To: design team
Subject: kick-off, unmanned cargo aircraft under a paraglider wing

An integrator wants a powered cargo drone that hangs under a ram-air wing. It will serve one mining company, flying machine spares and batteries between fixed strips and camps that trucks cannot reach for months of the year. We expect to build 20 a year.

What the route needs:
- Payload 180 kg, carried 300 km at 120 km/h.
- Crates have a base of 600 x 400 mm and stand up to 350 mm high with their skid board. They are loaded without a forklift, and are either unloaded on the ground or dropped in flight.
- Nacelle of the 4.5 m size class. Dry mass 160 kg, wing included.
- Without its wing, the aircraft rolls into a standard 20 ft container: door 2.34 m wide and 2.28 m high, 5.9 m long inside.
- Flight loads up to 4 g, and touchdown at 1.5 m/s sink with the full load, on grass or gravel.
- Air from -10 to 40 °C, parked in full sun and in rain.

The integrator sets up the flight control for this route, so every drive must take its orders over a CAN bus. The heavy drives run on 48 V, the voltage of the operator's batteries. Ground crew must be able to stop the engine and all drives from outside the aircraft. A separate radio command must stop the engine even if the flight computer hangs.

The camps have hand tools and no workshop. Damaged covers, control surfaces and their drives must be changeable there.

This is a middle-priced product. Cost matters, but not at the expense of the flight loads. Processes and suppliers are yours to choose. If a target cannot be met, say so and by how much.

## Design

**A load that leaves in flight**

I start with the mass, because it sets every load. My parts list adds up to about 184 kg dry. With 16 kg of fuel and 180 kg of cargo, that makes 380 kg at take-off. The wing weighs about 8 kg, so at 4 g the hang points carry 372 x 9.81 x 4 = 14.6 kN.

The cargo must sit close under the hang axis, or a drop upsets the trim. It also has to leave without touching anything. A pusher engine would put a 1.5 m propeller and its guard where the load comes out, and the tail would need two booms round it. So the engine goes in the nose and pulls, and one boom carries the tail.

A side door would need a hoist and could not drop a crate. I hinge the whole hold floor at its front, with the belly skin on it. Its end reaches the ground at about 25 degrees and serves as a ramp. The opening above the rails is then about 420 mm, against crates of 350.

Two screw actuators hold the floor. At 4 g the load puts 180 x 9.81 x 4 / 2 = 3.5 kN on each, and each holds 5 kN. With 2,500 N each at a lever of 0.39 m or more they give at least 1,900 N m; the cargo at 1 g needs 1,766 N x 0.44 m = 777 N m plus the floor's own weight. The floor's cross tube, 50 x 50 x 2.5, sees 3.5 kN x 148 mm between keelson and actuator, or 73 MPa, against a yield of about 110 beside its welds.

**Slowing the propeller**

A bought two-stroke twin gives 37 kW at 6,500 rpm. On the crankshaft, a 1.5 m propeller would have a tip speed of 510 m/s, well above sound. A toothed belt on 34 and 89 teeth brings it to 2,483 rpm and 195 m/s. It also lifts the propeller 180 mm above the crankshaft, to 1,130 mm, so the tips clear the ground by 380 mm. Gears would need an oil bath, and a friction belt more tension on the crankshaft.

The belt runs at 34 x 8 mm x 6,500 / 60 = 29.5 m/s and pulls 37 kW / 29.5 = about 1,255 N. I choose the 50 mm high-power grade; its rating needs the supplier's confirmation. The standard grade fits the same pulleys and is too weak, so the parts list must name the right one. An eccentric with 10 mm throw sets the tension.

The propeller turns on two 6206 bearings on a fixed stub shaft. A 15 mm plate holds that shaft parallel to the crankshaft, and four captive rubber mounts carry the plate.

**Hanging and steering**

Tail surfaces alone could trim the nacelle, but they would drag all the way. I put a cross shaft under the pod's top with 150 mm arms for the risers. Turning it 15 degrees moves the hang point 39 mm. At 4 g, with the risers upright, that takes 14.6 kN x 39 mm = 570 N m. The actuator gives 4,000 N x 150 mm x cos 15° = 580 N m, but friction in the shaft's bearings takes about 14.6 kN x 23.5 mm x 0.05 = 17 N m. So at 4 g it stops just short of full tilt, and a stronger one must replace it. Its self-locking screw holds 2.5 times its push, for when the risers lean and the drive can no longer move them.

The shaft is a 35 x 25 mm tube in 42CrMo4. Each riser pulls 7.3 kN at 169 mm from its bearing, so the tube sees 1,230 N m, or about 400 MPa clear of its bolt holes. Quenched and tempered stock yields near 750. The pitch lever's bolt hole sits in the same moment; its notch and fatigue are still to be worked out.

Two winches pull the wing's trailing edge. A motor's 36 N m on a 31 mm radius gives 1,160 N, and 800 mm of line takes about a second. I leave out holding brakes, so the wing frees itself when power fails. The price is current for as long as a brake is held.

The tail is an inverted V at 45 degrees. Its tips carry the tail castors, which saves a tail leg. Each fin has an oval control surface of 0.27 m². At 120 km/h the air's pressure is 680 Pa. With a force coefficient of 1 acting at the oval's middle, 65 mm behind the hinge, the servo needs 12 N m and gives 16.

**Frame, skins and legs**

A laminate shell would be lighter, but at 20 a year it means moulds and many hours of hand work, and a camp cannot repair it. I let a welded 6061 frame carry the loads and hang formed plastic covers on it. The frames are laser-cut plates, 3 to 10 mm thick, with notches that locate the cover lugs. Longerons and bearers are sawn tube. Nose panels, cowl and cowl ring are polycarbonate, which stands the engine's heat better; the rest is ABS.

The pod's nose and tail skins split down the middle, so each half narrows away from its edge and lifts off its plug. The screwed ABS covers have 9 mm holes for M5 screws and slide 2 mm each way as they warm.

Each main leg is a 7075 leaf, 20 mm thick. At 1.5 m/s each wheel takes 380 x 1.5² / 4 = 214 J. The leaf's stiffness is about 23 N/mm, so the force reaches 3.1 kN and the stress at the beam's edge about 410 MPa, against a yield near 500. A tie between the axles comes taut as the legs spread, and takes a share that I do not count.

Turning and milling are kept for pieces that need true seats, such as pulleys, spindle, drums and bearing housings. Wing, engine, propeller, wheels, actuators and servos are bought.

**Wires, building and repair**

48 V feeds the winches and the pitch and hatch actuators from a battery on the right. 12 V feeds the rest from the left; servos, wheel brakes, fuel pump and cargo release get it through a distributor on the CAN bus. The tail's cables run inside the boom tube. The outside button drops the 48 V contactor, the 12 V drive relay and the ignition relay. The radio's kill relay has its own wire to the ignition relay. Fuel crosses the stainless firewall in a sleeved hose.

The frame is welded first, then the firewall goes in. Hang shaft, winches, electrics and tank follow, then floor, fins and covers. Legs come next, and the engine goes in as one unit built on the bench. Side panels and deck part on the hang shaft's height, so they come off past the arms. With the boom's top cover off, two pins and the servo's four screws free each control surface and its servo without opening the fin.

**Against the brief**

- Payload 180 kg: to be tested. The pieces worked above carry it; the welded frame is to be proof-loaded.
- Range 300 km: missed. 16 kg of fuel at 0.4 kg/kWh gives 40 kWh. Over 2.5 hours that is 16 kW, and I expect cruise to need about 24, so about 200 km. The 21 litre tank fills the room between the hang plates ahead of the shaft. 300 km need 24 x 2.5 x 0.4 = 24 kg with nothing left over, so a second tank for 8 kg and a reserve must go in near the hang axis, sized once the cruise power is measured, and the load sums be redone. The 8 kg alone ask 8 x 9.81 x 4 x 0.039 = 12 N m more of the pitch actuator, which has none to spare, so at 4 g and full tilt it will hold but not move; its stronger replacement must cover this too.
- 120 km/h: to be tested. At 70 per cent propeller efficiency full power gives 780 N of thrust, which asks for a lift-to-drag ratio of 4.8. The 24 kW cruise above asks for 7.4.
- Dry mass 160 kg: missed by about 24 kg, the price of formed skins on a metal frame. I know no cheap cure; will the buyer accept this, plus the new parts' mass?
- Nacelle 4.5 m: met, 4.48 from nose to boom tip.
- Container: met, 4.7 m long over propeller hub and fins, 2.17 wide over the axles, 1.88 high with a blade upright.
- Crates: the size fits the floor of 790 x 480 mm and the 420 mm opening. The front stops hold a crate 5 mm clear of the frame's two posts; 10 mm further forward it would run 5 mm into them. The release's cable goes down ahead of the crate, between the posts, because behind them it would be crushed by the crate's front left corner. Pushing 180 kg up the ramp by hand is missed: it takes 1,766 N x sin 25° = 746 N before friction, and a crate that slips back can crush someone. A hand winch with a load brake must move it, cranked from beside the ramp because the crate shuts off the hold, and its strap must come off before flight or the crate cannot drop. The winch's seat and the strap's way past the crate are to be worked out; winch and drop are to be tested.
- 4 g and 1.5 m/s: at 380 kg the sums hold for floor, legs and the shaft clear of its bolt holes; the leaves' bolt holes need their own sum, and the whole is to be tested. On grass and gravel the 125 x 29 mm tail wheels may dig in: their ground pressure must be worked out, and wider ones fitted if it is too high.
- Heat and rain: the screwed ABS covers have room for 50 K, from 20 to 70 °C. On the boom that takes all the play: 1.2 m x 0.067 mm/m per K x 50 K = 4 mm. Grey skins in full sun can get hotter, so they need paler paint or wider holes; sealing and electronics are to be tested.
- CAN and 48 V: met; the cargo release and the wheel brakes are switched by the distributor on the bus.
- Both stops: provided in the wiring, to be tested.
- Field repair: met for screwed covers, control surfaces and servos. Nose panels, hatch skin, fin skins and leg fairings are bonded, so for them it is missed. Nose panels and hatch skin must be screwed on too, with a fire seal in place of the nose panels' glue at the firewall; each nose panel then comes off once its leg is out. Where the lugs for these screws can stand is to be worked out: the tank comes down 10 mm behind the front frame, and even the short lugs reach 30 mm. Fins and legs unbolt, so the camps need whole spares.
- 20 a year: the processes suit it. Cost: not costed.

Two more weak spots are mine. Empty, the nacelle should hang about 6 degrees nose up, more than the hang shaft alone trims out, so the tail must help. And the propeller's whirl on its plate, which I estimate at 2,900 rpm, lies close above its running speed and needs a bench test. A whirling propeller can break off, so the plate must be thicker; how much, and the added mass, are to be worked out.

**Held back by ramp, propeller, trim, range and covers**

The model that follows doesn't have the hand winch, the thicker plate, the stronger pitch actuator, the second tank, the covers' paler paint or wider holes, or the screws and fire seal for nose panels and hatch skin. All of them hold up its release.

design.py (build123d, millimetres) builds the pieces and their assembly, and ends with product, the parts list, where each made piece names the folder of its shop programs. Its other words: bodies: what moves as one, the first standing still; joins: how the copies of a body hold; joints: a tree, each at 0 in the pose drawn; loops: pins that close a linkage; couples: gears, screws, belts and cables; rolls: how it runs on the floor; cables: drawn only; order: each copy with the way it comes from, and how far; show: about six seconds of the product at work; along: threaded on before the wire is fixed; carries: the load of its use; yearly: how many are made in a year; spec: the ratings, loads, sizes and flows of such a product; drives: what moves each axis; tools: tool points with their payload; balances: it walks, flies, swims or balances. Part 1 of 5:

FILE: design.py
"""Soft-wing cargo drone: a 4.5 m nacelle with a pulling engine, hung under a ram-air wing.

x points forward and y to the craft's left; the origin is on the ground under the main axle.
"""
import math
from bisect import bisect
from functools import cache

from build123d import *


POD = [  # x, half width, belly, top, height of the widest line
    (-2120, 86, 834, 986, 906), (-1950, 124, 772, 1049, 868), (-1750, 186, 664, 1122, 822),
    (-1550, 257, 540, 1188, 778), (-1350, 324, 448, 1244, 746), (-1100, 386, 410, 1299, 739),
    (-850, 424, 423, 1342, 772), (-600, 440, 446, 1369, 842), (-300, 432, 473, 1382, 944),
    (0, 390, 512, 1383, 1041), (200, 332, 572, 1369, 1090), (380, 246, 695, 1333, 1118),
    (500, 168, 850, 1287, 1127), (580, 102, 1020, 1240, 1130)]
POD_FULLNESS = 0.2
WALL, COVER_WALL, THIN_WALL, FIN_WALL = 1.8, 1.8, 2, 1.5
CONE_SPARE = 0.2  # wall to spare on the tail cones' deep draw
BOND, SEAM, GROWTH = 0.13, 0.18, 3  # gaps over the frames, between halves, and between panels that grow in the sun
NECK_X, NOSE_X, COWL_X = POD[0][0], POD[-1][0], 200
REAR_SEAM, FRONT_SEAM = -1155, -305  # the pod is formed in three lengths
HATCH_Z, HATCH_GAP, HATCH_END = 570, 6, -1600  # the whole belly under this height opens
DRAINS, DRAIN_D = [(-1080, y) for y in (-135, 0, 135)], 8
LAP = (165, 240)  # the ring that laps under the cowl's edge
CHIN = (290, 270, 70, 835)  # opening: width, height, corner radius, height of its middle
GILL = (56, 120, 14, 125, 1200)  # air exit: length, height, corner radius, x, z
BELLY_OUTLET = (310, 470, 40, 5)  # for cooling air and exhaust, and the way to the leg bolts: length, width, corner radius, x
COWL_SCREW_X, COWL_SCREW_TURNS = 222, range(-70, 290, 40)
STRIP_W, STRIP_H = 28, 7  # half-round edge and chafe strip
TAPE = (19, 0.8)  # keeps the rain out of the upper seams

# Tail: u runs forward along the boom from the neck, v down and out along a fin
BOOM_Z, BOOM_SLOPE, FIN_ANGLE = 908, 4, 45
BOOM = [  # u, half width, keel, top
    (-1780, 24, 22, 16), (-1700, 66, 64, 28), (-1600, 106, 105, 44), (-1500, 120, 120, 61),
    (-1330, 120, 120, 92), (-1050, 120, 120, 140), (-750, 120, 120, 172), (-500, 120, 120, 182),
    (-340, 120, 120, 180), (-220, 113, 108, 168), (-110, 97, 86, 128), (-20, 81, 66, 76), (15, 78, 62, 64)]
BOOM_TOP_END = -1  # clear of the neck, so that it lifts off
KEEL_FULLNESS = -0.44  # flat flanks for the fins' roots
BATTENS = [(-400, -190), (-450, -690), (-830, -735), (-880, -1000), (-1190, -1045)]  # u at the chine and on top
FIN = [  # v, leading edge, trailing edge, half thickness, how far forward the thickest place is
    (108, -335, -1720, 32, 0), (170, -435, -1845, 32, 0.05), (280, -590, -1935, 31, 0.15),
    (450, -750, -1945, 30, 0.25), (630, -895, -1890, 30, 0.3), (810, -1040, -1805, 29, 0.3),
    (930, -1160, -1730, 28, 0.3), (1065, -1250, -1625, 27, 0.2)]
FIN_ROOT, FIN_TIP = FIN[0][0], FIN[-1][0]
OVAL_AT, OVAL_LEAN = (-1625, 560), 13  # ruddervator: middle and lean of its long axis
OVAL_END_R, OVAL_SIDE_R, OVAL_END_ANGLE = 160, 830, 140  # centre line of its hoop
HOOP_D, HOOP_WALL, OVAL_GAP = 20, 1.5, 5
FIN_RIM = 20  # wall that closes the fin round the ruddervator
SKID_U, SKID_D, SKID_WALL, SKID_R = -1045, 16, 1.5, 130
FIN_WINDOW = (-1600, -1320, 50, 99)  # opening in the keel for spar and servo: u and y

# Landing gear: h runs up from the axle, in the plane of the legs
WHEEL_R, GEAR_RAKE = 200, 15
LEG_START = (95, 500)  # y and h of the leaf's centre line at its root
LEG_PATH = [(195, 400, 11), (435, 170, 79), (280, 0, 0)]  # straight, then a bend's radius and angle
FAIRING = [(160, 108, 48), (400, 118, 46), (660, 128, 44), (820, 120, 39), (930, 96, 31), (1040, 56, 23)]  # along the leg, half chord, half thickness

# Hang yoke
HANG_X, HANG_Z = -650, 1250
SHAFT_HOLE = 50
FAIRLEAD_AT, FAIRLEAD_Z, FAIRLEAD_D = (-1240, 205), 1090, 16  # over each winch
BRACKET = (50, 6, 92)  # the angle that carries the fairlead: leg, wall, length
GUIDE, GUIDE_X, GUIDE_HOLE = (20, 2, 95), -705, 24  # the brake lines leave beside the riser pins: diameter, wall, length
FILLER_X, FILLER_D, FILLER_HOLE = -420, 44, 48
STOP_AT, MASTER_AT, BUTTON_D, BUTTON_L = (-620, 895), (-710, 880), 22, 42

# Wing: a bought 50-cell ram-air wing
WING = [  # rib, y, z, x of the nose, chord, thickness
    (0, 0, 0, 1820, 2750, 490), (2, 390, 10, 1820, 2740, 490), (5, 980, -10, 1800, 2720, 485),
    (9, 1740, -180, 1750, 2630, 470), (13, 2450, -490, 1640, 2470, 440), (17, 3110, -920, 1450, 2190, 385),
    (20, 3510, -1340, 1240, 1860, 315), (22, 3700, -1680, 1030, 1560, 240), (24, 3780, -2060, 720, 1090, 120),
    (25, 3785, -2260, 440, 700, 40)]
WING_AT, WING_YAW, WING_BANK, WING_PITCH = (-3910, -400, 7120), -13.5, 9.5, -13
CLOTH = 1  # drawn thickness of the 40 g cloth
BILLOW = 22
RIBS = WING[-1][0]
OPEN_CELLS, STABILISER_RIB, INNER_PANELS = (1, 16), 22, 16
# places round the profile: the root of the share of the chord, positive on top
PROFILE = [1, 0.94, 0.88, 0.8, 0.72, 0.64, 0.56, 0.48, 0.4, 0.33, 0.26, 0.19, 0.12, 0.06, 0,
           -0.06, -0.13, -0.2, -0.27, -0.34, -0.45, -0.57, -0.66, -0.75, -0.88, -1]
NOSE_SEAM, INLET, LIP_SEAM = 0.48, (-0.06, -0.2), -0.34
CROSS_PORTS = [(0.2, 0.25), (0.38, 0.27), (0.55, 0.21), (0.68, 0.14)]  # share of the chord; radius as a share of the thickness
LINE_ROWS = [-0.34, -0.57, -0.75]
LINE_GROUPS = [(2, 5, 8), (11, 14, 17), (19, 21, 23)]
FLAPS, FLAP_SEAM, FLAP_RANGE = {"inner": (8, 12), "middle": (12, 16), "outer": (16, 20)}, 0.88, 75  # trailing edge that the brake lines pull down
RISER_L, LINE_FORK = 700, 0.76

# Welded frame, sized for 4 g in flight and a landing at 1.5 m/s with the full load
FRAME_T, PLATE_T, RIB_T, NECK_T = 4, 5, 3, 10
ENGINE_FRAME_X, FRONT_FRAME_X, MAIN_FRAME_X = 181, -255, -545  # rear faces
REAR_FRAME_X, BAY_FRAME_X, NECK_FRAME_X = -1160, -1603, -2004
FIREWALL_X, FIREWALL_T = FRONT_FRAME_X + FRAME_T, 0.4
RING_W, BAR_W = 44, 30
PLATE_Y = 170  # inner faces of hang plates and gear gussets
POST_Y = PLATE_Y + PLATE_T / 2
GUIDE_Y = PLATE_Y + PLATE_T + GUIDE[0] / 2
PLATE_BOTTOM, PLATE_TOP = 1050, 1305
LONGERON, LONGERON_WALL, LONGERON_AT = 25, 2, (322, 670)
GEAR_POST = (100, 30, 2.5, 675)  # carries legs and engine up to the hang plates: depth, width, wall, length
GEAR_POST_X, GEAR_POST_Y = FRONT_FRAME_X - GEAR_POST[0] / 2, PLATE_Y + PLATE_T + GEAR_POST[1] / 2
TIE_SECTION, OUTRIGGER_L, TIE_BEAM_L = (80, 30, 2), 130, 2 * (PLATE_Y + PLATE_T)  # they lead the longerons' pull into the posts
TIE_BEAM_X = FRONT_FRAME_X - TIE_SECTION[0] / 2
HOLD_LENGTH = FRONT_FRAME_X - TIE_SECTION[0] - REAR_FRAME_X - FRAME_T
STRUT_D, STRUT_WALL = 25, 1.5
STRUTS = {  # the left one's ends
    "upper bearer": ((FIREWALL_X, GEAR_POST_Y, 1290), (ENGINE_FRAME_X, 175, 1275)),
    "diagonal bearer": ((FIREWALL_X, GEAR_POST_Y, 1240), (ENGINE_FRAME_X, 240, 895)),
    "lower bearer": ((FIREWALL_X, GEAR_POST_Y, 880), (ENGINE_FRAME_X, 228, 835)),
    "upper stay": ((NECK_FRAME_X + NECK_T, 48, 964), (REAR_FRAME_X, POST_Y, 1130)),
    "lower stay": ((NECK_FRAME_X + NECK_T, 55, 861), (REAR_FRAME_X, *LONGERON_AT))}
CROSS_BAR_Z = 790
FIREWALL_LAP, FIREWALL_TURNS = (150, 174), (-28, -2, 30)  # the middle sheet laps over the side sheets; the screws of their rims
GROMMETS, GROMMET_D = [(260, 930), (235, 1130), (-235, 1130), (245, 1060)], 25  # starter, engine loom, fuel, brakes
SPAR_U, SPAR, SPAR_WALL, SPAR_START = -1350, 40, 3, 21
SPAR_BOLTS, SPAR_PLUG_L, SPAR_PLUG_PLAY = (33, 88), 110, 0.3
ROOT_PLATE_T, CHEEK_T = 15, 6  # both spars are bolted between these two
BOOM_TUBE, BOOM_WALL, BOOM_ENDS = 80, 3, (SPAR_U + SPAR / 2 + ROOT_PLATE_T, 980)
BOOM_PLAY = 2  # the tube lies in the lower V of each hole; weld or filled epoxy bridges the rest
BOOM_FORMERS = [-60, -620, -1260]
MID_RIB_V = 740

# Screwed covers: the face of a frame, the side on which its lugs stand, their reach, their turns
SKIN_LUG, SKIN_LUG_GAP = (14, 6, 8), 0.45  # width, thickness, end beyond the screw; tapped after welding, through the cover's jig
SKIN_HOLE, SKIN_WASHER = 9, (16, 1.5)  # a cover slides 2 each way under its washers, enough for 50 K
SHORT_LUG, LONG_LUG, LUG_BITE = 25, 75, 3  # from foot to screw; the foot sits in a notch of the frame
COVER_SCREWS = {
    "side panel": [(REAR_FRAME_X + FRAME_T, 1, SHORT_LUG, (-15, 20, 56)), (MAIN_FRAME_X, -1, SHORT_LUG, (-12, 20, 44)),
                   (FRONT_FRAME_X, -1, LONG_LUG, (-45, -18, 36))],
    "deck": [(REAR_FRAME_X + FRAME_T, 1, SHORT_LUG, (80,)), (MAIN_FRAME_X, -1, SHORT_LUG, (56,)), (FRONT_FRAME_X, -1, LONG_LUG, (56,))],
    "tail cone": [(REAR_FRAME_X, -1, SHORT_LUG, (-20, 12, 40, 72)), (BAY_FRAME_X, -1, SHORT_LUG, (-62, 15, 70)),
                  (NECK_FRAME_X, -1, SHORT_LUG, (-50, 50))],
    "boom top": [(u, -1, SHORT_LUG, (14,)) for u in BOOM_FORMERS],
    "boom keel": [(u, -1, SHORT_LUG, (turn,)) for u, turn in zip(BOOM_FORMERS, (-28, -15, -15))]}

# Ruddervators and servos
HINGE_U, SURFACE_SHAFT, SURFACE_SHAFT_ENDS = -1560, 16, (215, 954)
FIN_DRAINS = [(HINGE_U, s * 19) for s in (1, -1)]  # notches in the tip rib; one lies at each fin's lowest point
SURFACE_SKIN, SURFACE_BORE = 0.3, 9
STUB_SEAT = (10.05, 50)  # reamed ends of the shaft: diameter and depth
CORE_HOLE, CORE_PITCH, CORE_EDGE = 46, 56, 12
SERVO_V = FIN_ROOT + 1
SERVO_SHAFT, SERVO_PIN, SERVO_PIN_Z, SERVO_FLANGE, TIP_BUSH = 10, 4, 16, 3, 12
SERVO_SCREWS, CLINCH_HOLE = [(x, y) for x in (58, -24) for y in (8, -8)], 5.4
ROOT_STUB_V, STUB_WAY = SERVO_V + 8, 18
STUB_PINS = (SURFACE_SHAFT_ENDS[0] + 36, SURFACE_SHAFT_ENDS[1] - 36)  # punched out through the skins, they free servo and surface
TIP_STUB_L = FIN_TIP - STUB_PINS[1] + 10
TAIL_WHEEL_D, TAIL_WHEEL_W, TAIL_AXLE = 125, 29, 8
CASTOR_AT, CASTOR_TRAIL, CASTOR_DROP, CASTOR_RANGE = (92, 85), 35, 82.5, 35  # its stem stands out from the fin's tip, and above it
CASTOR_STEM, TAIL_ARM = 12, (20, 18)  # the arm's thickness, and its depth at the stem

# Legs and main wheels
LEAF_T, LEAF_ROOT_W, LEAF_TIP_W = 20, 90, 60
LEAF_KNEE = 220  # radius: 11 thicknesses
BEAM = (100, 60, 5, 490)  # width, height, wall, length
LEG_BOLTS = [(x, y) for x in (-25, 25) for y in (122, 205)]
NUT_BAR = (20, 15, 74)  # tapped for a pair of them, and bonded on the beam
FAIRING_RIBS, FAIRING_RIB_T = [175, 985], 10
AXLE_SCREWS = [(x, y) for x in (-17, 17) for y in (-17, 17)]
HUB_Z, WHEEL_Z = (30, 111), 80  # along the axle from its flange: the hub's ends, the tyre's middle
RIM_SEAT, RIM_FLANGE, RIM_W, TYRE_W, SPOKES = 254, 282, 54, 88, 10  # 2.15 x 10 rim
DISC_D, DISC_T, DISC_CIRCLE = 160, 3, 58
CALLIPER_SCREWS, CALLIPER_T = [(95, -18), (95, 18)], 10
TIE_X, TIE_Z, TIE_EYE = -50, 385, 10  # the tie comes taut as the legs spread, and shares the landing load

# Toothed belt 880-8M-50 and its pulleys, to ISO 13050 H8M
BELT_PITCH, BELT_W, BELT_BACK, CORD_H = 8, 50, 2.6, 0.686  # its back and its cords stand so far over the pulleys' tips
SMALL_TEETH, LARGE_TEETH = 34, 89
SMALL_TIP, LARGE_TIP = (round(teeth * BELT_PITCH / math.pi - 2 * CORD_H, 2) for teeth in (SMALL_TEETH, LARGE_TEETH))
GROOVE_R, GROOVE_DEPTH, GROOVE_FLANK, TIP_R = 2.63, 3.6, 7, 1
PULLEY_W = 58
FLANGE_D, FLANGE_T, FLANGE_SEAT, FLANGE_PLAY = 95, 2.5, 50, 0.1  # two flanges on the small pulley keep the belt in line
FLANGE_FLARE = (85, 10)  # the diameter at which it begins, and its angle
FLANGE_CIRCLE, FLANGE_THREAD_L, FLANGE_HOLE_L = 64, 8, 12

# Turned pieces: outside and inside, each as steps of diameter and where that step ends
AXLE = [(66, 10), (26, HUB_Z[0]), (20, HUB_Z[1] - 4), (13, HUB_Z[1]), (16, HUB_Z[1] + 23)], []
WHEEL_SPACER = [(26, 57)], [(20.5, 57)]
STANDOFF = [(25, 85)], [(10.5, 85)]
HANG_HOUSING = [(98, 10), (66, 31)], [(48, 10), (55, 31)]
SMALL_PULLEY = [(FLANGE_SEAT, FLANGE_T), (SMALL_TIP, PULLEY_W - FLANGE_T), (FLANGE_SEAT, PULLEY_W)], [(30, 56), (42, PULLEY_W)]
PULLEY_FLANGE = [(FLANGE_D, FLANGE_T)], [(FLANGE_SEAT + FLANGE_PLAY, FLANGE_T)]
LARGE_PULLEY = [(LARGE_TIP, PULLEY_W)], [(55, 6), (98, 9), (210, PULLEY_W)]
SPINDLE = [(97.96, 14), (72, 82), (57, 256), (98, 272), (25.4, 282)], [(61.93, 72), (50, 250)]  # 25.4 pilot of the 6 x M8 on 75 propeller flange
STUB_SHAFT = [(16, 12), (20, 45), (16, 51), (20, 78), (30, 149), (38, 154)], []
ECCENTRIC = [(74, 23), (38, 30)], [(20.05, 30)]
ROOT_STUB = [(SURFACE_SHAFT, 24), (SERVO_SHAFT, STUB_PINS[0] + 10 - ROOT_STUB_V)], [(STUB_SEAT[0], 17)]
INNER_SPACER = [(37, 40)], [(30.3, 40)]
OUTER_SPACER = [(61.9, 40)], [(55, 40)]
DRUM = [(25, 12), (31, 15), (68, 19), (56, 25), (62, 73), (56, 79), (68, 83), (31, 86), (25, 98)], [(14, 32), (19, 98)]
LEAD_IN = 0.5

# Engine and belt reduction
PROP_Z, CRANK_Z, PROP_D, PROP_PITCH = 1130, 950, 1500, 950
ISOLATORS, ISOLATOR_H = [(s * 170, z) for s in (1, -1) for z in (850, 1220)], 30
ISOLATOR_D, ISOLATOR_SPIGOT, ISOLATOR_TUBE, REBOUND_H = 48, 30, 16, 20  # both heights take in a washer
SNUBBER = (50, 10.5, 2.5)
ENGINE_X, ENGINE_PLATE_T = ENGINE_FRAME_X + PLATE_T + ISOLATOR_H + STANDOFF[0][0][1], 15
ENGINE_PILOT, ENGINE_CIRCLE, ENGINE_PLATE_HOLE = 70, 124, 11
CYLINDERS, CARBURETTOR_X, BUTTERFLY_Z = (-85, -215), -150, 130  # from the engine's flange and crankshaft
SHROUD, SHROUD_WALL = (-286, -20, 244, -266, -80), 1.5  # rear, front, width, bottom, top
FAN_AT, FAN_D, FAN_L = (42, -175), 150, 60
MANIFOLD_AT, PIPE_D, PIPE_Y = (96, -150), 40, (130, 172)  # where the manifold ends, and where the pipe comes down
SILENCER, SILENCER_AT = (124, 240), (-250, -435)
PULLEY_X = ENGINE_X + ENGINE_PLATE_T + 10
THROW, ECCENTRIC_D, ECCENTRIC_L = 10, 46, ENGINE_PLATE_T - 1  # turning the eccentric gives a belt path of 862 to 899
SPANNER_HOLE = (6.2, 7, 6)  # for a DIN 1810 B 68-75 pin spanner: diameter, depth, count
STUB_HEXAGON, STUB_WASHER = 13, (72, 22, 6)
PULLEY_CIRCLE, PROP_CIRCLE = 85, 75
WEB_HOLE, WEB_HOLES = 36, (154, 10)
HUB_HALF, BLADE_ROOT = 24, 40
CLAMP_BOLTS = [(x, y) for x in (-82, 82) for y in (-27, 27)]
BLADE = [(100, 40, 40), (160, 62, 30), (250, 100, 20), (380, 108, 14), (540, 92, 10), (680, 68, 6), (PROP_D / 2, 40, 3)]  # radius, chord, thickness

# Hang yoke and actuators
HANG_SHAFT, HANG_SHAFT_BORE = 35, 25
HANG_SHAFT_PLAY = 0.04  # before plating; it slides through both bearings and the lever
ARM_L, ARM_T, ARM_Y, LEVER_Y = 150, 28, 335, -125
ARM_W, ARM_BOLT, ARM_HOLES = 60, 12, [(56, 30), (92, 24), (121, 16)]
PIN_D, EYE_W, RISER_LEAN = 16, 24, 26
WIPER_D, WIPER_L = 54, 60  # deck and side panel squeeze its wall by a third
HOUSING_CIRCLE = 84
PITCH_STOPS = [(HANG_X + s * 67, HANG_Z - 60) for s in (1, -1)]
READER_SCREWS = [(HANG_X + s * 12, HANG_Z - 62) for s in (1, -1)]
ANCHOR = (-1060, HANG_Z - ARM_L)
PITCH_Y = LEVER_Y - 1 - EYE_W / 2
PITCH_RANGE, HATCH_RANGE, SURFACE_RANGE, THROTTLE_RANGE, BRAKE_TRAVEL = 15, 40, 25, 75, 800

# Hold
FLOOR_Z, FLOOR_ENDS, FLOOR_W = 575, (-1150, -360), 480  # the stops at its front end keep a crate 5 off the gear posts
FLOOR_HOLES = (80, (90, 200, 310), (-175, 0, 175))  # they lighten and drain it: diameter, each way from the cross tube, y
RAMP_END, BEAD = -1520, 4  # keelsons and rails run on as a ramp; the skin hangs on elastic beads
HATCH_HINGE, KEELSON_Y = (-280, 527), 108
LUG_Y = KEELSON_Y + FRAME_T + 0.5
LUG_WINDOW = [(10, 20), (10, 114), (-36, 114), (-10, 20)]  # it lightens the hinge lug: x and z from the hinge
CROSS_X, CROSS_TUBE, CROSS_WALL, LUG_T = -720, 50, 2.5, 6
HATCH_PIN, HATCH_ANCHOR = (CROSS_X, FLOOR_Z - CROSS_TUBE / 2), (-800, 1165)  # the load hangs straight under the hang plates
RAM_Y = FLOOR_W / 2 + LUG_T + 0.5 + EYE_W / 2
ROD_LENGTH = 2 * RAM_Y + EYE_W + 1
PITCH_ROD_LENGTH = 2 * (PLATE_Y + PLATE_T) - 1
RAIL_Y, RAIL_L = KEELSON_Y + FRAME_T / 2, FLOOR_ENDS[1] - RAMP_END - 10  # the load rides on a skid board, on rails straight over the keelsons
RAIL_X, RAIL_SCREWS = (FLOOR_ENDS[1] + RAMP_END) / 2, [-500, -300, -100, 100, 300, 500]
RAIL_NUT_Z, RAIL_WASHER = FLOOR_Z - 14, (18, 6.4, 1.6)
STOP_BAR, STOP_BAR_AT = (25, 12, 222), (-305, 608)  # flat bar that carries the release, let into the keelsons and welded
LATCH_AT, LATCH_RANGE = (-36, 6), 80
TANK, TANK_X, TANK_STRAP_Y = (290, 326, 255), -410, 134
BATTERY, BATTERY_AT = (181, 77, 167), (-435, 306)
PUMP_AT, OUTLET_AT, OUTLET_H = (-445, 1085), (-70, -100), 8

# Folded trays: length, width, flange, thickness
FLOOR = (FLOOR_ENDS[1] - FLOOR_ENDS[0], FLOOR_W, 40, 1.2)
WINCH_TRAY = (REAR_FRAME_X - BAY_FRAME_X - RIB_T, 390, 24, 2.5)
AVIONICS_TRAY = (WINCH_TRAY[0], 180, 18, 1.5)
TANK_TRAY = (TANK[0], 2 * PLATE_Y, 18, 2)
BATTERY_TRAY = (BATTERY[0], BATTERY[1] + 6, 30, 1.5)
WINCH_TRAY_Z, AVIONICS_TRAY_Z = 680, 822

# Brake winches
WINCH_X, WINCH_Y, WINCH_H = FAIRLEAD_AT[0], 130, 50
PEDESTAL = (112, 32, 16)  # width, top above the axis, thickness
MOTOR_SCREWS = [(x, y) for x in (-47, 47) for y in (-18, 18)]
KEEPER, KEEPER_SEAT = (14, 8.2, 58), 7.97  # roller that holds the line in its groove: outside, bore, length; its pin's press fit
PEDESTAL_FEET, KEEPER_OFFSET, MOTOR_PILOT = 30, 39, 40
LINE_LEAD, LINE_GROOVE, LINE_ROOT = 4, 3, 59

# Electrics: length, width, height, x
DRIVER, DRIVER_X = (110, 90, 34), (-1375, -1510)
CONTACTOR, CONTACTOR_X = (90, 90, 56), -1240
DISTRIBUTOR = (70, 100, 30)
CASE, CASE_X = (130, 144, 34), -1275
CASE_WALL, CASE_FLOOR, LID_T = 3, 4, 1.5
GASKET_T, GASKET_SET = 1, 0.85  # free, and squeezed
LID_SCREWS = [(x, y) for x in (-59, 59) for y in (-66, 66)]
SOCKETS, SOCKET_Z = [(s, y) for s in (1, -1) for y in (22, -22)], 22
AVIONICS, AVIONICS_X = (50, 100, 30), (-1440, -1500, -1560)  # inertial unit, radio, converter
EAR_Y = 60
BOARD, BOARD_LIFT, PLUG_X = (100, 90, 1.6), 5, 41
BOARD_HOLES = [(x, y) for x in (-45, 45) for y in (-40, 40)]
ALTIMETER_X = -1330
SHELF, ANTENNA_STUD = (60, 50, 36), 12  # length, width, from the frame to the antenna

# Standard parts
HEX_HEAD = {6: (10, 4)}
CAP_HEAD = {3: 5.5, 4: 7, 5: 8.5, 6: 10, 8: 13, 10: 16}
SUNK_HEAD = {6: 13.44}
BUTTON_HEAD = {4: (7.6, 2.2), 5: (9.5, 2.75), 6: (10.5, 3.3)}
LOCK_NUT = {4: (7, 3.2, 5), 6: (10, 5.2, 7), 8: (13, 6.8, 9.2), 10: (16, 8.4, 11.4), 12: (18, 10.8, 14.4), 16: (24, 14.8, 19.6), 20: (30, 18, 24)}
BEARING = {6004: (20, 27, 42, 12), 6005: (25, 32, 47, 12), 6206: (30, 40, 62, 16)}  # bore, inner ring, outside, width
WASHER = {8: (16, 8.4, 1.6), 10: (20, 10.5, 2), 12: (24, 13, 2.5)}


# ---------------------------------------------------------------- sculpted surfaces

def between(a, b, steps):
    return [a + (b - a) * k / steps for k in range(steps + 1)]


def crowded(a, b, steps):
    """Even steps that close up toward both ends, so that a loft keeps its shape there."""
    ends = [(b - a) / steps * share for share in (0.1, 0.4)]
    return [a, *[a + e for e in ends], *between(a, b, steps)[1:-1], *[b - e for e in ends[::-1]], b]


def cos(degrees):
    return math.cos(math.radians(degrees))


def sin(degrees):
    return math.sin(math.radians(degrees))


def solve(function, low, high):
    """Where the function passes through zero between low and high."""
    rising = function(high) > function(low)
    for _ in range(40):
        middle = (low + high) / 2
        low, high = (low, middle) if (function(middle) > 0) == rising else (middle, high)
    return low


def row(rows, x):
    """The sizes at x, on smooth curves through the rows."""
    def slope(k, i):
        near = [rows[j] for j in (k - 1, k + 1) if 0 <= j < len(rows)]
        rates = [(r[i] - rows[k][i]) / (r[0] - rows[k][0]) for r in near]
        weights = [1 / abs(r[0] - rows[k][0]) for r in near]
        return 0 if 0 in rates else sum(r * w for r, w in zip(rates, weights)) / sum(weights)

    k = min(max(bisect([r[0] for r in rows], x) - 1, 0), len(rows) - 2)
    a, b = rows[k], rows[k + 1]
    step = b[0] - a[0]
    t = (x - a[0]) / step
    return [a[i] + t * t * (3 - 2 * t) * (b[i] - a[i]) + step * t * (1 - t) * ((1 - t) * slope(k, i) - t * slope(k + 1, i))
            for i in range(1, len(a))]


@cache
def pod_row(x):
    return row(POD, x)


def pod(x, turn):
    """A point of the pod's egg-shaped section: turn 0 on the left side's widest line, 90 on top."""
    half, belly, top, widest = pod_row(x)
    full = 1 + POD_FULLNESS * (cos(turn) * sin(turn)) ** 2
    rise = sin(turn) * full
    return Vector(x, half * cos(turn) * full, widest + (top - belly) / 2 * rise + ((top + belly) / 2 - widest) * rise ** 2)


def hump(u, turn):
    """A point of the boom's upper fairing."""
    half, _, top = row(BOOM, u)
    return Vector(u, half * cos(turn) * (1 - 0.08 * sin(turn)), top * sin(turn))


def keel(u, turn):
    """A point of the boom's lower fairing, for turns from 180 to 360."""
    half, depth, _ = row(BOOM, u)
    full = 1 + KEEL_FULLNESS * (cos(turn) * sin(turn)) ** 2
    return Vector(u, half * cos(turn) * full, depth * sin(turn) * full)


def fin(v, turn):
    """A point of a fin: turn 0 on the leading edge, 180 on the trailing edge."""
    lead, trail, half, forward = row(FIN, v)
    height = 0.7 * sin(turn) * (1 + forward * cos(turn)) + 0.3 * math.tanh(7 * sin(turn))
    return Vector((lead + trail) / 2 + (lead - trail) / 2 * cos(turn), v, half * height)


def leg_line(along, path=LEG_PATH):
    """y, h and downward angle of the leaf's centre line."""
    (y, h), angle = LEG_START, 0
    for straight, radius, bend in path:
        run = min(along, straight)
        y, h, along = y + run * cos(angle), h - run * sin(angle), along - run
        swept = min(math.degrees(along / radius), bend) if radius else 0
        y, h = y + radius * (sin(angle + swept) - sin(angle)), h + radius * (cos(angle + swept) - cos(angle))
        angle, along = angle + swept, along - radius * math.radians(swept)
    return y, h, angle


def fairing(along, turn):
    """A point of the left leg's fairing: turn 90 on its leading edge."""
    y, h, angle = leg_line(along)
    chord, half = row(FAIRING, along)
    out = half * cos(turn) * (1 - 0.12 * abs(sin(turn)))
    return Vector(chord * sin(turn), y + out * sin(angle), h + out * cos(angle))


def normal(form, a, turn):
    """The outward normal of a surface."""
    way = (form(a + 0.5, turn) - form(a - 0.5, turn)).cross(form(a, turn + 0.01) - form(a, turn - 0.01)).normalized()
    return way if way.dot(form(a, turn) - form(a, turn + 180)) > 0 else -way


def inset(form, a, turn, depth, way=None):
    """The point that lies depth under a surface, within the same section."""
    out = normal(form, a, turn)
    if way is None:
        square = (form(a, 0) - form(a, 90)).cross(form(a, 180) - form(a, 90)).normalized()
        way = out - square * out.dot(square)
    return form(a, turn) - way * (depth / way.dot(out))


def half_section(form, a, turns, depth):
    """Points of half a section; its two ends stay in the parting plane."""
    rim = form(a, turns[0]) - form(a, turns[-1])
    return [inset(form, a, t, depth, rim if t in (turns[0], turns[-1]) else None) for t in turns]


def curve(points):
    return Edge.make_spline(points, parameters=list(range(len(points))))


def half_shell(form, first, last, turn, wall, steps=24):
    """Half of a hollow body, from turn to turn + 180, lofted through its sections."""
    turns, sections = between(turn, turn + 180, steps), []
    for a in crowded(first, last, max(round(abs(last - first) / 35), 12)):
        outer, inner = half_section(form, a, turns, 0), half_section(form, a, turns, wall)[::-1]
        for points, end in ((outer, 0), (outer, -1), (inner, 0), (inner, -1)):
            points[end] += (form(a, turn + 90) - form(a, turn - 90)).normalized() * (SEAM / 2)
        sections.append(Wire([curve(outer), Edge.make_line(outer[-1], inner[0]), curve(inner), Edge.make_line(inner[-1], outer[0])]))
    return Solid.make_loft(sections)


def body(form, first, last, turn, depth, steps=24):
    """The solid that lies depth under a surface, whose halves part at turn."""
    halves = between(turn, turn + 180, steps), between(turn + 180, turn + 360, steps)
    return Solid.make_loft([Wire([curve(half_section(form, a, turns, depth)) for turns in halves])
                            for a in crowded(first, last, round((last - first) / 20))])


def pod_body(first, last, depth):
    return body(pod, first, last, -90, depth)


def pod_side(x, z):
    """The turn at which the pod's left side is z high."""
    return solve(lambda t: pod(x, t).Z - z, -90, 90)


def pod_top(x, y, depth=0):
    return inset(pod, x, solve(lambda t: inset(pod, x, t, depth).Y - y, 0, 90), depth).Z


def pod_belly(x, y, depth=0):
    return inset(pod, x, solve(lambda t: inset(pod, x, t, depth).Y - y, -90, 0), depth).Z


def arcs_through(points):
    """A face bounded by arcs through an even number of points."""
    ring = [*points, points[0]]
    return Face(Wire([Edge.make_three_point_arc(*ring[k:k + 3]) for k in range(0, len(points), 2)]))


def oval(grow=0):
    """The ruddervator's four-arc outline in the fin's plane, grown from the hoop's centre line."""
    reach, half = OVAL_SIDE_R - OVAL_END_R, OVAL_END_ANGLE / 2
    end, corner_u = reach * cos(half), (OVAL_END_R + grow) * sin(half)
    corner_v = end + (OVAL_END_R + grow) * cos(half)
    top = [(corner_u, corner_v), (0, end + OVAL_END_R + grow), (-corner_u, corner_v), (reach * sin(half) - OVAL_SIDE_R - grow, 0)]
    return arcs_through([Vector(s * u, s * v).rotate(Axis.Z, -OVAL_LEAN) + Vector(OVAL_AT) for s in (1, -1) for u, v in top])


def strip(form, places, width=STRIP_W, height=STRIP_H):
    """A half-round strip bonded to a surface along the given stations and turns."""
    points, sections = [form(*p) for p in places], []
    for k, place in enumerate(places):
        out = normal(form, *place)
        side = (points[min(k + 1, len(points) - 1)] - points[max(k - 1, 0)]).cross(out).normalized() * (width / 2)
        foot = points[k] + out * 0.1
        sections.append(Wire([Edge.make_line(foot - side, foot + side),
                              Edge.make_bezier(foot + side, foot + out * (2 * height), foot - side)]))
    return Solid.make_loft(sections)


def mirrored(shape, plane=Plane.XZ):
    with BuildPart() as part:
        add(shape.mirror(plane))
    return part.part


# ---------------------------------------------------------------- skins

GEAR = Location((0, 0, WHEEL_R), (0, -GEAR_RAKE, 0))
TAIL = Location((NECK_X, 0, BOOM_Z), (0, -BOOM_SLOPE, 0))
FINS = [TAIL * Rot(-FIN_ANGLE, 0, 0), TAIL * Rot(FIN_ANGLE - 180, 0, 0)]
LEGS = [GEAR, GEAR * Rot(0, 0, 180)]


def spot(place, *point):
    """A point of a placed piece, in the product's frame."""
    return (place * Pos(*point)).position


def leg_opening():
    """Where the leg's fairing passes through the pod's side, with room to spring, in x and z."""
    def point(along, turn):
        return spot(GEAR, inset(fairing, along, turn, -6))

    def outside(p):
        return p.Y - pod(p.X, pod_side(p.X, p.Z)).Y

    rim = [point(solve(lambda a: outside(point(a, t)), 100, 400), t) for t in range(10, 370, 15)]
    return arcs_through([(p.X, p.Z) for p in rim])


def on_skin(x, turn):
    """The place on the pod's skin whose z points outward."""
    out = normal(pod, x, turn)
    return Location(Plane(pod(x, turn) + out * BOND, x_dir=Vector(1, 0, 0) - out * out.X, z_dir=out))


STOP, MASTER = (on_skin(x, pod_side(x, z)) for x, z in (STOP_AT, MASTER_AT))


def cowl_screws():
    return [Location(Plane(pod(COWL_SCREW_X, t), z_dir=normal(pod, COWL_SCREW_X, t))) for t in COWL_SCREW_TURNS]


@cache
def lug_place(form, wall, face, side, reach, turn):
    """Where a lug lies under a skin with its foot in a frame's edge; z is its screw's axis."""
    def place(a):
        out = normal(form, a, turn)
        along = (Vector(1, 0, 0) - out * out.X).normalized()
        out = (out + along * normal(form, a - side * reach / 2, turn).dot(along)).normalized()
        return Location(Plane(form(a, turn) - out * (wall + SKIN_LUG_GAP), x_dir=(Vector(1, 0, 0) - out * out.X) * side, z_dir=out))

    return place(solve(lambda a: spot(place(a), -reach, 0, -SKIN_LUG[1] / 2).X - face + side * LUG_BITE, face, face + 2 * side * reach))


def cover_skin(cover):
    """A cover's surface and wall."""
    return {"boom top": (hump, FIN_WALL), "boom keel": (keel, FIN_WALL)}.get(cover, (pod, COVER_WALL))


def cover_lugs(cover, hand, reaches=(SHORT_LUG, LONG_LUG)):
    """The lugs under a cover's left side (hand 1) or its right side."""
    return [lug_place(*cover_skin(cover), face, side, reach, 90 - hand * (90 - turn))
            for face, side, reach, turns in COVER_SCREWS[cover] if reach in reaches for turn in turns]


def cover_screws(cover, hand):
    """On the lugs' axes, where the washers' rims meet the skin."""
    (form, wall), places = cover_skin(cover), []
    wall += CONE_SPARE if cover == "tail cone" else 0
    for lug, turn in zip(cover_lugs(cover, hand), [turn for *_, turns in COVER_SCREWS[cover] for turn in turns]):
        lean = (spot(lug, 0, 0, 1) - lug.position).get_angle(normal(form, lug.position.X, 90 - hand * (90 - turn)))
        places.append(lug * Pos(0, 0, wall + SKIN_LUG_GAP + SKIN_WASHER[0] / 2 * sin(lean)))
    return places


def screw_holes(places):
    with Locations(*places):
        Cylinder(SKIN_HOLE / 2, 12, mode=Mode.SUBTRACT)


def belly_outlet():
    with BuildSketch() as sketch, Locations((BELLY_OUTLET[3], 0)):
        RectangleRounded(*BELLY_OUTLET[:3])
    return sketch.sketch.face()


@cache
def make_nose_panel_left():
    with BuildPart() as part:
        add(half_shell(pod, FRONT_SEAM, COWL_X - 1, -90, WALL))
        with BuildSketch(Plane.XZ):
            add(leg_opening())
            with Locations(GILL[3:]):
                RectangleRounded(*GILL[:3])
        extrude(amount=500, dir=(0, 1, 0), mode=Mode.SUBTRACT)
        with BuildSketch():
            add(belly_outlet())
        extrude(amount=CHIN[3], mode=Mode.SUBTRACT)
    return part.part


def make_nose_panel_right():
    return mirrored(make_nose_panel_left())


MID_PANELS = (REAR_SEAM + GROWTH, FRONT_SEAM - GROWTH)


def shaft_hole():
    with BuildSketch(Plane.XZ) as sketch, Locations((HANG_X, HANG_Z)):
        Circle(SHAFT_HOLE / 2)
    return sketch.sketch.face()


@cache
def side_panel():
    """Side panels and deck part on the hang shaft, so that they come off past its arms."""
    with BuildPart() as part:
        add(half_shell(pod, *MID_PANELS, -90, COVER_WALL))
        split(bisect_by=Plane.XY.offset(HATCH_Z))
        split(bisect_by=Plane.XY.offset(HANG_Z - SEAM), keep=Keep.BOTTOM)
        extrude(shaft_hole(), amount=500, both=True, mode=Mode.SUBTRACT)
        screw_holes(cover_screws("side panel", 1))
    return part.part


def make_deck():
    with BuildPart() as part:
        add(half_shell(pod, *MID_PANELS, 0, COVER_WALL))
        split(bisect_by=Plane.XY.offset(HANG_Z + SEAM))
        extrude(shaft_hole(), amount=500, both=True, mode=Mode.SUBTRACT)
        with BuildSketch(Plane.XY.offset(HANG_Z)):
            with Locations((FILLER_X, 0)):
                Circle(FILLER_HOLE / 2)
            with Locations((GUIDE_X, GUIDE_Y), (GUIDE_X, -GUIDE_Y)):
                Circle(GUIDE_HOLE / 2)
        extrude(amount=200, mode=Mode.SUBTRACT)
        screw_holes(cover_screws("deck", 1) + cover_screws("deck", -1))
    return part.part


def make_side_panel_left():
    with BuildPart() as part:
        add(side_panel())
        with Locations(STOP, MASTER):
            Cylinder((BUTTON_D + 0.5) / 2, 20, mode=Mode.SUBTRACT)
    return part.part


def make_side_panel_right():
    return mirrored(side_panel())


@cache
def make_tail_cone_left():
    with BuildPart() as part:
        add(half_shell(pod, REAR_SEAM, NECK_X, -90, COVER_WALL))
        split(bisect_by=Plane.XY.offset(HATCH_Z))
        screw_holes(cover_screws("tail cone", 1))
    return part.part


def make_tail_cone_right():
    return mirrored(make_tail_cone_left())


def make_hatch_skin():
    with BuildPart() as part:
        add(half_shell(pod, HATCH_END, FRONT_SEAM - HATCH_GAP, 180, FIN_WALL))
        split(bisect_by=Plane.XY.offset(HATCH_Z - HATCH_GAP / 2), keep=Keep.BOTTOM)
        with BuildSketch(), Locations(DRAINS):
            Circle(DRAIN_D / 2)
        extrude(amount=HATCH_Z, mode=Mode.SUBTRACT)
    return part.part


def make_cowl():
    with BuildPart() as part:
        add(pod_body(COWL_X, NOSE_X, 0))
        add(pod_body(COWL_X - 1, NOSE_X + 1, WALL), mode=Mode.SUBTRACT)
        with BuildSketch(Plane.YZ), Locations((0, CHIN[3])):
            RectangleRounded(*CHIN[:3])
        extrude(amount=NOSE_X + 1, mode=Mode.SUBTRACT)
        with Locations(*cowl_screws()):
            Cylinder(5.5 / 2, 20, mode=Mode.SUBTRACT)
    return part.part


def make_cowl_ring():
    with BuildPart() as part:
        add(pod_body(*LAP, WALL + BOND))
        add(pod_body(LAP[0] - 1, LAP[1] + 1, WALL + BOND + THIN_WALL), mode=Mode.SUBTRACT)
        with Locations(*cowl_screws()):
            Cylinder(5.5 / 2, 20, mode=Mode.SUBTRACT)
    return part.part


def make_boom_top():
    with BuildPart() as part:
        add(half_shell(hump, BOOM_TOP_END, BOOM[0][0], 0, FIN_WALL, 16))
        screw_holes(cover_screws("boom top", 1) + cover_screws("boom top", -1))
    return part.part


def fin_windows():
    u0, u1, y0, y1 = FIN_WINDOW
    with BuildSketch() as sketch, Locations([((u0 + u1) / 2, s * (y0 + y1) / 2) for s in (1, -1)]):
        RectangleRounded(u1 - u0, y1 - y0, 6)
    return sketch.faces()


def make_boom_keel():
    with BuildPart() as part:
        add(half_shell(keel, BOOM[-1][0], BOOM[0][0], 180, FIN_WALL, 20))
        with BuildSketch():
            add(fin_windows())
        extrude(amount=-200, mode=Mode.SUBTRACT)
        screw_holes(cover_screws("boom keel", 1) + cover_screws("boom keel", -1))
    return part.part


def skid_notch():
    with BuildSketch() as notch, Locations((SKID_U, 880)):
        SlotOverall(210, SKID_D + 4, rotation=90)
    return notch.sketch.face()


@cache
def make_fin_skin_a():
    """The outer skin of the left fin and the inner skin of the right one."""
    with BuildPart() as part:
        add(half_shell(fin, FIN_ROOT, FIN_TIP, 0, FIN_WALL, 45))
        with BuildSketch(Plane.XY.offset(-1)):
            add(oval(HOOP_D / 2 + OVAL_GAP))
            add(skid_notch())
        extrude(amount=50, dir=(0, 0, 1), mode=Mode.SUBTRACT)
    return part.part


def make_fin_skin_b():
    return mirrored(make_fin_skin_a(), Plane.XY)


@cache
def make_leg_fairing_a():
    """The front half on the left leg and the rear half on the right one."""
    with BuildPart() as part:
        add(half_shell(fairing, FAIRING[0][0], FAIRING[-1][0], 0, FIN_WALL))
    return part.part


def make_leg_fairing_b():
    return mirrored(make_leg_fairing_a(), Plane.YZ)


# Half-round strip, bought by the metre. It covers the seams, and keeps slack lines from chafing the skins.

POD_STRIPS = {"Cone": (NECK_X + 5, REAR_SEAM - 1), "Side": (MID_PANELS[0] + 1, MID_PANELS[1] - 1), "Nose": (FRONT_SEAM + 1, COWL_X - 5)}


def make_pod_strip(name, hand):
    """One length for each panel, so that the panels come off singly."""
    return strip(pod, [(x, 90 - 90 * hand) for x in between(*POD_STRIPS[name], 14)])


def make_seam_tape(x):
    return strip(pod, [(x, t) for t in crowded(3, 177, 48)], *TAPE)


def make_ridge_tape():
    return strip(pod, [(x, 90) for x in crowded(NECK_X + 5, REAR_SEAM - TAPE[0] / 2, 30)], *TAPE)


@cache
def make_boom_strip_left():
    return strip(keel, [(u, 0) for u in crowded(BOOM[0][0], -12, 50)], 20)


def make_boom_strip_right():
    return mirrored(make_boom_strip_left())


def make_boom_batten(number):
    chine, top = BATTENS[number]
    return strip(hump, [(chine + (top - chine) * sin(t), t) for t in between(10, 170, 24)], 22)


def make_fin_front_strip():
    return strip(fin, [(v, 0) for v in crowded(FIN_ROOT + 4, 785, 22)], 20)


def make_fin_rear_strip():
    return strip(fin, [(v, 180) for v in crowded(FIN_ROOT + 12, FIN_TIP - 4, 40)], 20)


def make_cowl_edge_strip():
    return strip(pod, [(COWL_X + 48, t) for t in between(6, 174, 24)], 22)


@cache
def make_cowl_strip_left():
    return strip(pod, [(COWL_X + 66 + 305 * k, 58 - 25 * k * k) for k in between(0, 1, 14)], 22)


def make_cowl_strip_right():
    return mirrored(make_cowl_strip_left())


# ---------------------------------------------------------------- wing

CANOPY = Pos(WING_AT) * Rot(0, 0, WING_YAW) * Rot(WING_BANK, 0, 0) * Rot(0, WING_PITCH, 0)
FLAP_RIBS = FLAPS["inner"][0], FLAPS["outer"][1]


@cache
def rib_plane(rib):
    """The plane of a rib (x forward from its nose, y up), its chord and its thickness; negative ribs are on the right."""
    side = math.copysign(1, rib) if rib else 0
    y, z, nose, chord, thickness = row(WING, abs(rib))
    (y0, z0, *_), (y1, z1, *_) = row(WING, abs(rib) - 0.1), row(WING, abs(rib) + 0.1)
    return Plane((nose, side * y, z), x_dir=(1, 0, 0), z_dir=(0, y0 - y1, side * (z0 - z1))), chord, thickness


def profile_point(rib, place, lift=0):
    """A point of a rib's outline in its plane, lifted outward."""
    _, chord, thickness = rib_plane(rib)

    def outline(q):
        share = q * q
        half = 1.4845 * abs(q) - 0.63 * share - 1.758 * share ** 2 + 1.4215 * share ** 3 - 0.5075 * share ** 4  # NACA thickness
        return Vector(-chord * share, thickness * half * (1.2 if q > 0 else -0.8))

    along = (outline(place + 0.001) - outline(place - 0.001)).normalized()
    return outline(place) + Vector(along.Y, -along.X) * lift


def wing_point(rib, place, lift=0):
    return rib_plane(rib)[0].from_local_coords(profile_point(rib, place, lift))


def cloth_panels(first, last, start, end):
    """The cloth between two ribs and two places on the profile; it billows between the ribs."""
    places, sections = [q for q in PROFILE if end <= q <= start], []
    for third in range(3 * min(first, last), 3 * max(first, last) + 1):
        lifts = [BILLOW * (1 - q ** 4) * bool(third % 3) for q in places]
        inner, outer = ([wing_point(third / 3, q, lift + layer) for q, lift in zip(places, lifts)] for layer in (0, CLOTH))
        sections.append(Wire.make_polygon(outer + inner[::-1]))
    return Solid.make_loft(sections, ruled=True)


def trailing_edge(first, last):
    return [cloth_panels(first, last, 1, FLAP_SEAM), cloth_panels(first, last, -FLAP_SEAM, -1)]


def cloth_rib(rib, places, ports=()):
    plane, chord, thickness = rib_plane(rib)
    with BuildPart() as part:
        with BuildSketch(plane):
            Polygon(*[profile_point(rib, q) for q in places[::-1]], align=None)
            for share, radius in ports:
                with Locations((-chord * share, 0.07 * thickness)):
                    RegularPolygon(radius * thickness, 12, mode=Mode.SUBTRACT)
        extrude(amount=CLOTH / 2, both=True)
    return part.part.solid()


def make_wing_flap(name, side):
    first, last = FLAPS[name]
    tails = [cloth_rib(side * rib, [q for q in PROFILE if abs(q) >= FLAP_SEAM]) for rib in range(first + 1, last)]
    return Compound([*trailing_edge(side * first, side * last), *tails])


def make_wing_upper_skin():
    return cloth_panels(-STABILISER_RIB, STABILISER_RIB, FLAP_SEAM, NOSE_SEAM)


def make_wing_nose():
    return cloth_panels(-STABILISER_RIB, STABILISER_RIB, NOSE_SEAM, INLET[0])

def make_wing_lip():
    return cloth_panels(-STABILISER_RIB, STABILISER_RIB, INLET[1], LIP_SEAM)


def make_wing_lower_skin():
    return Compound([cloth_panels(-INNER_PANELS, INNER_PANELS, LIP_SEAM, -FLAP_SEAM), *trailing_edge(-FLAP_RIBS[0], FLAP_RIBS[0])])


def make_wing_centre_closure():
    return cloth_panels(-OPEN_CELLS[0], OPEN_CELLS[0], *INLET)


def make_wing_outer_closure(side):
    return cloth_panels(side * OPEN_CELLS[1], side * STABILISER_RIB, *INLET)


def make_wing_outer_skin(side):
    return Compound([cloth_panels(side * INNER_PANELS, side * STABILISER_RIB, LIP_SEAM, -FLAP_SEAM),
                     *trailing_edge(side * FLAP_RIBS[1], side * STABILISER_RIB)])


def make_wing_stabiliser(side):
    return cloth_panels(side * STABILISER_RIB, side * RIBS, 1, -1)


def make_wing_ribs():
    """All ribs, with the cross-ports that fill the closed cells."""
    short = [q for q in PROFILE if abs(q) <= FLAP_SEAM]
    return Compound([cloth_rib(rib, short if FLAP_RIBS[0] < abs(rib) < FLAP_RIBS[1] else PROFILE, CROSS_PORTS if abs(rib) < RIBS else ())
                     for rib in range(-RIBS, RIBS + 1)])


def make_canopy_sensor():
    return block((70, 45, 20), 8)


# ---------------------------------------------------------------- plain forms

LOW = (Align.CENTER, Align.CENTER, Align.MIN)
X, Y, Z = Vector(1, 0, 0), Vector(0, 1, 0), Vector(0, 0, 1)


def at(origin, z=Z, x=None):
    """The place whose own z axis, and x axis if given, point those ways."""
    return Location(Plane(origin, x_dir=x, z_dir=z))


def bolt_circle(diameter, count, start=0):
    return [(diameter / 2 * cos(start + 360 * k / count), diameter / 2 * sin(start + 360 * k / count)) for k in range(count)]


def rounded(points, radius):
    """A polygon with round corners; a third number is that corner's own radius."""
    with BuildSketch() as sketch:
        area = sum(a[0] * b[1] - a[1] * b[0] for a, b in zip(points, [*points[1:], points[0]]))
        Polygon(*[p[:2] for p in points[::1 if area > 0 else -1]], align=None)
        for point in points:
            if size := (point[2] if len(point) > 2 else radius):
                fillet(sketch.vertices().sort_by_distance(point[:2])[0], size)
    return sketch.sketch.face()


def both_sides(points):
    return [*points, *[(-p[0], *p[1:]) for p in points[::-1] if p[0]]]


def holes(points, diameter):
    """Round holes in the sketch that is being drawn."""
    with Locations(*points):
        Circle(diameter / 2, mode=Mode.SUBTRACT)


def rod(start, end, diameter, mode=Mode.ADD):
    """A cylinder between two points of the part that is being built."""
    way = Vector(end) - Vector(start)
    with Locations(at(start, way)):
        Cylinder(diameter / 2, way.length, align=LOW, mode=mode)


def brick(low, high, mode=Mode.ADD):
    with Locations((Vector(low) + Vector(high)) / 2):
        Box(*(Vector(high) - Vector(low)), mode=mode)


def block(size, radius):
    with BuildPart() as part:
        with BuildSketch():
            RectangleRounded(size[0], size[1], radius)
        extrude(amount=size[2])
    return part.part


def ring(outside, inside, length):
    with BuildPart() as part:
        with BuildSketch():
            Circle(outside / 2)
            Circle(inside / 2, mode=Mode.SUBTRACT)
        extrude(amount=length)
    return part.part


def box_tube(width, height, wall, length):
    with BuildPart() as part:
        with BuildSketch():
            Rectangle(width, height)
            Rectangle(width - 2 * wall, height - 2 * wall, mode=Mode.SUBTRACT)
        extrude(amount=length)
    return part.part


def revolved(points, radius=0):
    with BuildPart() as part:
        with BuildSketch(Plane.XZ):
            add(rounded(points, radius))
        revolve(axis=Axis.Z)
    return part.part


def stepped(steps, sign=1):
    """Radius and z along turned steps (sign -1: a bore), with a lead-in on each edge that is met from an end."""
    sizes, points, start = [sign * d for d, _ in steps], [], 0
    for k, (d, end) in enumerate(steps):
        first, last = (sizes[k] > max(others, default=-math.inf) + 2 * LEAD_IN for others in (sizes[:k], sizes[k + 1:]))
        points += [(d / 2 - sign * LEAD_IN, start), (d / 2, start + LEAD_IN)] if first else [(d / 2, start)]
        points += [(d / 2, end - LEAD_IN), (d / 2 - sign * LEAD_IN, end)] if last else [(d / 2, end)]
        start = end
    return points


def turned(sizes):
    outside, inside = sizes
    length, bore = outside[-1][1], stepped(inside, -1)
    if not inside or inside[-1][1] < length:
        bore = [*bore[:-2], (inside[-1][0] / 2, inside[-1][1]), (0, inside[-1][1]), (0, length)] if inside else [(0, 0), (0, length)]
    return revolved(stepped(outside) + bore[::-1])


def length_of(sizes):
    return sizes[0][-1][1]


def tray(sizes, *drilled):
    """A channel along x, folded up from its underside at z = 0, with groups of holes: points and diameter."""
    length, width, flange, t = sizes
    with BuildPart() as part:
        with BuildSketch(Plane.YZ):
            add(rounded([(-width / 2, flange), (-width / 2, 0, 2 * t), (width / 2, 0, 2 * t), (width / 2, flange),
                         (width / 2 - t, flange), (width / 2 - t, t, t), (t - width / 2, t, t), (t - width / 2, flange)], 0))
        extrude(amount=length / 2, both=True)
        for points, diameter in drilled:
            with Locations(*points):
                Hole(diameter / 2)
    return part.part


# ---------------------------------------------------------------- standard parts

def screw(size, length, head, height, edge):
    with BuildPart() as part:
        add(revolved([(0, -length), (size * 0.4, -length), (size / 2, size * 0.1 - length), (size / 2, 0), (head / 2, 0),
                      (head / 2, height - edge), (head / 2 - edge, height), (0, height)]))
        with BuildSketch(Plane.XY.offset(height)):
            RegularPolygon(size * 0.4, 6)
        extrude(amount=-0.55 * height, mode=Mode.SUBTRACT)
    return part.part


@cache
def make_cap_screw(size, length):
    return screw(size, length, CAP_HEAD[size], size, size / 10)


@cache
def make_button_screw(size, length):
    head, height = BUTTON_HEAD[size]
    return screw(size, length, head, height, 0.75 * height)


def make_sunk_screw(size, length):
    head = SUNK_HEAD[size] / 2
    with BuildPart() as part:
        add(revolved([(0, -length), (size * 0.4, -length), (size / 2, size * 0.1 - length), (size / 2, size / 2 - head), (head, 0), (0, 0)]))
        with BuildSketch():
            RegularPolygon(size * 0.4, 6)
        extrude(amount=-0.44 * size, mode=Mode.SUBTRACT)
    return part.part


COVER_SCREW_L = 10


def make_cover_screw():
    """Its captive washer lies on z = 0."""
    with BuildPart() as part:
        Cylinder(SKIN_WASHER[0] / 2, SKIN_WASHER[1], align=LOW)
        with Locations((0, 0, SKIN_WASHER[1])):
            add(make_button_screw(5, COVER_SCREW_L))
    return part.part


def make_clinch_nut():
    return revolved([(2, -0.9), (CLINCH_HOLE / 2, -0.9), (CLINCH_HOLE / 2, 0), (3.95, 0), (3.95, 2), (2, 2)])


def make_antenna_nut():
    with BuildPart() as part:
        with BuildSketch():
            RegularPolygon(9, 6, major_radius=False)
            holes([(0, 0)], ANTENNA_STUD)
        extrude(amount=6)
    return part.part


def make_hex_bolt(size, length):
    flats, height = HEX_HEAD[size]
    with BuildPart() as part:
        with BuildSketch():
            RegularPolygon(flats / 2, 6, major_radius=False)
        extrude(amount=height)
        rod((0, 0, 0), (0, 0, -length), size)
        chamfer(part.edges().sort_by(Axis.Z)[0], size / 10)
    return part.part


@cache
def make_lock_nut(size):
    flats, body, height = LOCK_NUT[size]
    with BuildPart() as part:
        with BuildSketch():
            RegularPolygon(flats / 2, 6, major_radius=False)
        extrude(amount=body)
        Cylinder(0.45 * flats, height, align=LOW)
        Hole(size / 2)
    return part.part


def make_shoulder_screw(diameter, length, thread, tip):
    with BuildPart() as part:
        add(screw(diameter - 0.04, length, 1.5 * diameter, 0.7 * diameter, 1))
        rod((0, 0, 0), (0, 0, -length - tip), thread)
    return part.part


def make_washer(size):
    return ring(*WASHER[size])


def make_dowel(diameter, length):
    return turned(([(diameter, length)], []))


def make_spring_pin(diameter, length):
    return turned(([(diameter, length)], [(0.4 * diameter, length)])) if diameter > 4 else ring(diameter, 0.6 * diameter, length)


def make_inner_ring(number):
    bore, inner, _, width = BEARING[number]
    return ring(inner, bore, width)


def make_outer_ring(number):
    _, inner, outside, width = BEARING[number]
    return turned(([(outside, width)], [(inner + 0.2, width)]))


def make_grommet():
    edge, barb, lip = (GROMMET_D / 2 + more for more in (0, 1.2, 3))
    return revolved([(8, -3), (edge, -3), (barb, 0), (edge, 0), (edge, FIREWALL_T), (lip, FIREWALL_T), (lip, 3), (8, 3)])


def strap(points):
    """A closed 25 mm cam strap drawn tight round the points."""
    with BuildPart() as part:
        with BuildSketch():
            add(rounded(points, 0))
            offset(amount=1.5)
            add(rounded(points, 0), mode=Mode.SUBTRACT)
        extrude(amount=12.5, both=True)
    return part.part


# ---------------------------------------------------------------- welded frame

def section(form, a, thickness, depth, turns):
    """Points round a plate that stands from a to a + thickness, one glue line inside a skin."""
    square = (form(a, 0) - form(a, 90)).cross(form(a, 180) - form(a, 90)).normalized()
    middle = a + thickness / 2
    return [inset(form, middle, t, depth + BOND + abs(normal(form, middle, t).dot(square)) * thickness / 2) for t in turns]


def pod_face(x, thickness, depth=COVER_WALL):
    return arcs_through([(p.Y, p.Z) for p in section(pod, x, thickness, depth, range(0, 360, 5 if depth < 10 else 15))])


def boom_height(x):
    return BOOM_Z + (x - NECK_X) * sin(BOOM_SLOPE) / cos(BOOM_SLOPE)


def boom_hole(z, thickness=0):
    """The tube slopes through a frame of that thickness, and stands square to a former."""
    drop = 0.05 + (thickness / 2 * sin(BOOM_SLOPE) + 0.15 if thickness else 0)
    with Locations((0, z + BOOM_PLAY * sin(45) - drop)):
        Rectangle(BOOM_TUBE + BOOM_PLAY, BOOM_TUBE + BOOM_PLAY, rotation=45, mode=Mode.SUBTRACT)


def windows(x, ring_width, bars):
    """What a frame's ring and its bars (middle and size of each) leave open."""
    with BuildSketch() as sketch:
        add(pod_face(x, 0, WALL + ring_width))
        for y, z, width, height in bars:
            with Locations((y, z)):
                Rectangle(width, height, mode=Mode.SUBTRACT)
    return [face for face in sketch.faces() if face.area > 2000]


def lug_notches(*faces):
    """Notches in the frame that is being drawn, which locate the covers' lugs for welding."""
    width, thickness, _ = SKIN_LUG
    for cover, rows in COVER_SCREWS.items():
        feet = [(face, reach) for face, _, reach, turns in rows for _ in turns]
        for (face, reach), lug in zip(feet * 2, cover_lugs(cover, 1) + cover_lugs(cover, -1)):
            if face in faces:
                out = Vector(*tuple(spot(lug, Z) - lug.position)[1:]).normalized()
                floor = min((Vector(*tuple(spot(lug, x - reach, 0, -thickness - 0.15))[1:]) for x in (0, 2 * LUG_BITE)), key=out.dot)
                with Locations(floor):
                    Rectangle(20, width + 0.2, rotation=math.degrees(math.atan2(out.Y, out.X)), align=(Align.MIN, Align.CENTER), mode=Mode.SUBTRACT)


POSTS = [(s * POST_Y, (WINCH_TRAY_Z + PLATE_TOP) / 2, BAR_W, PLATE_TOP - WINCH_TRAY_Z) for s in (1, -1)]
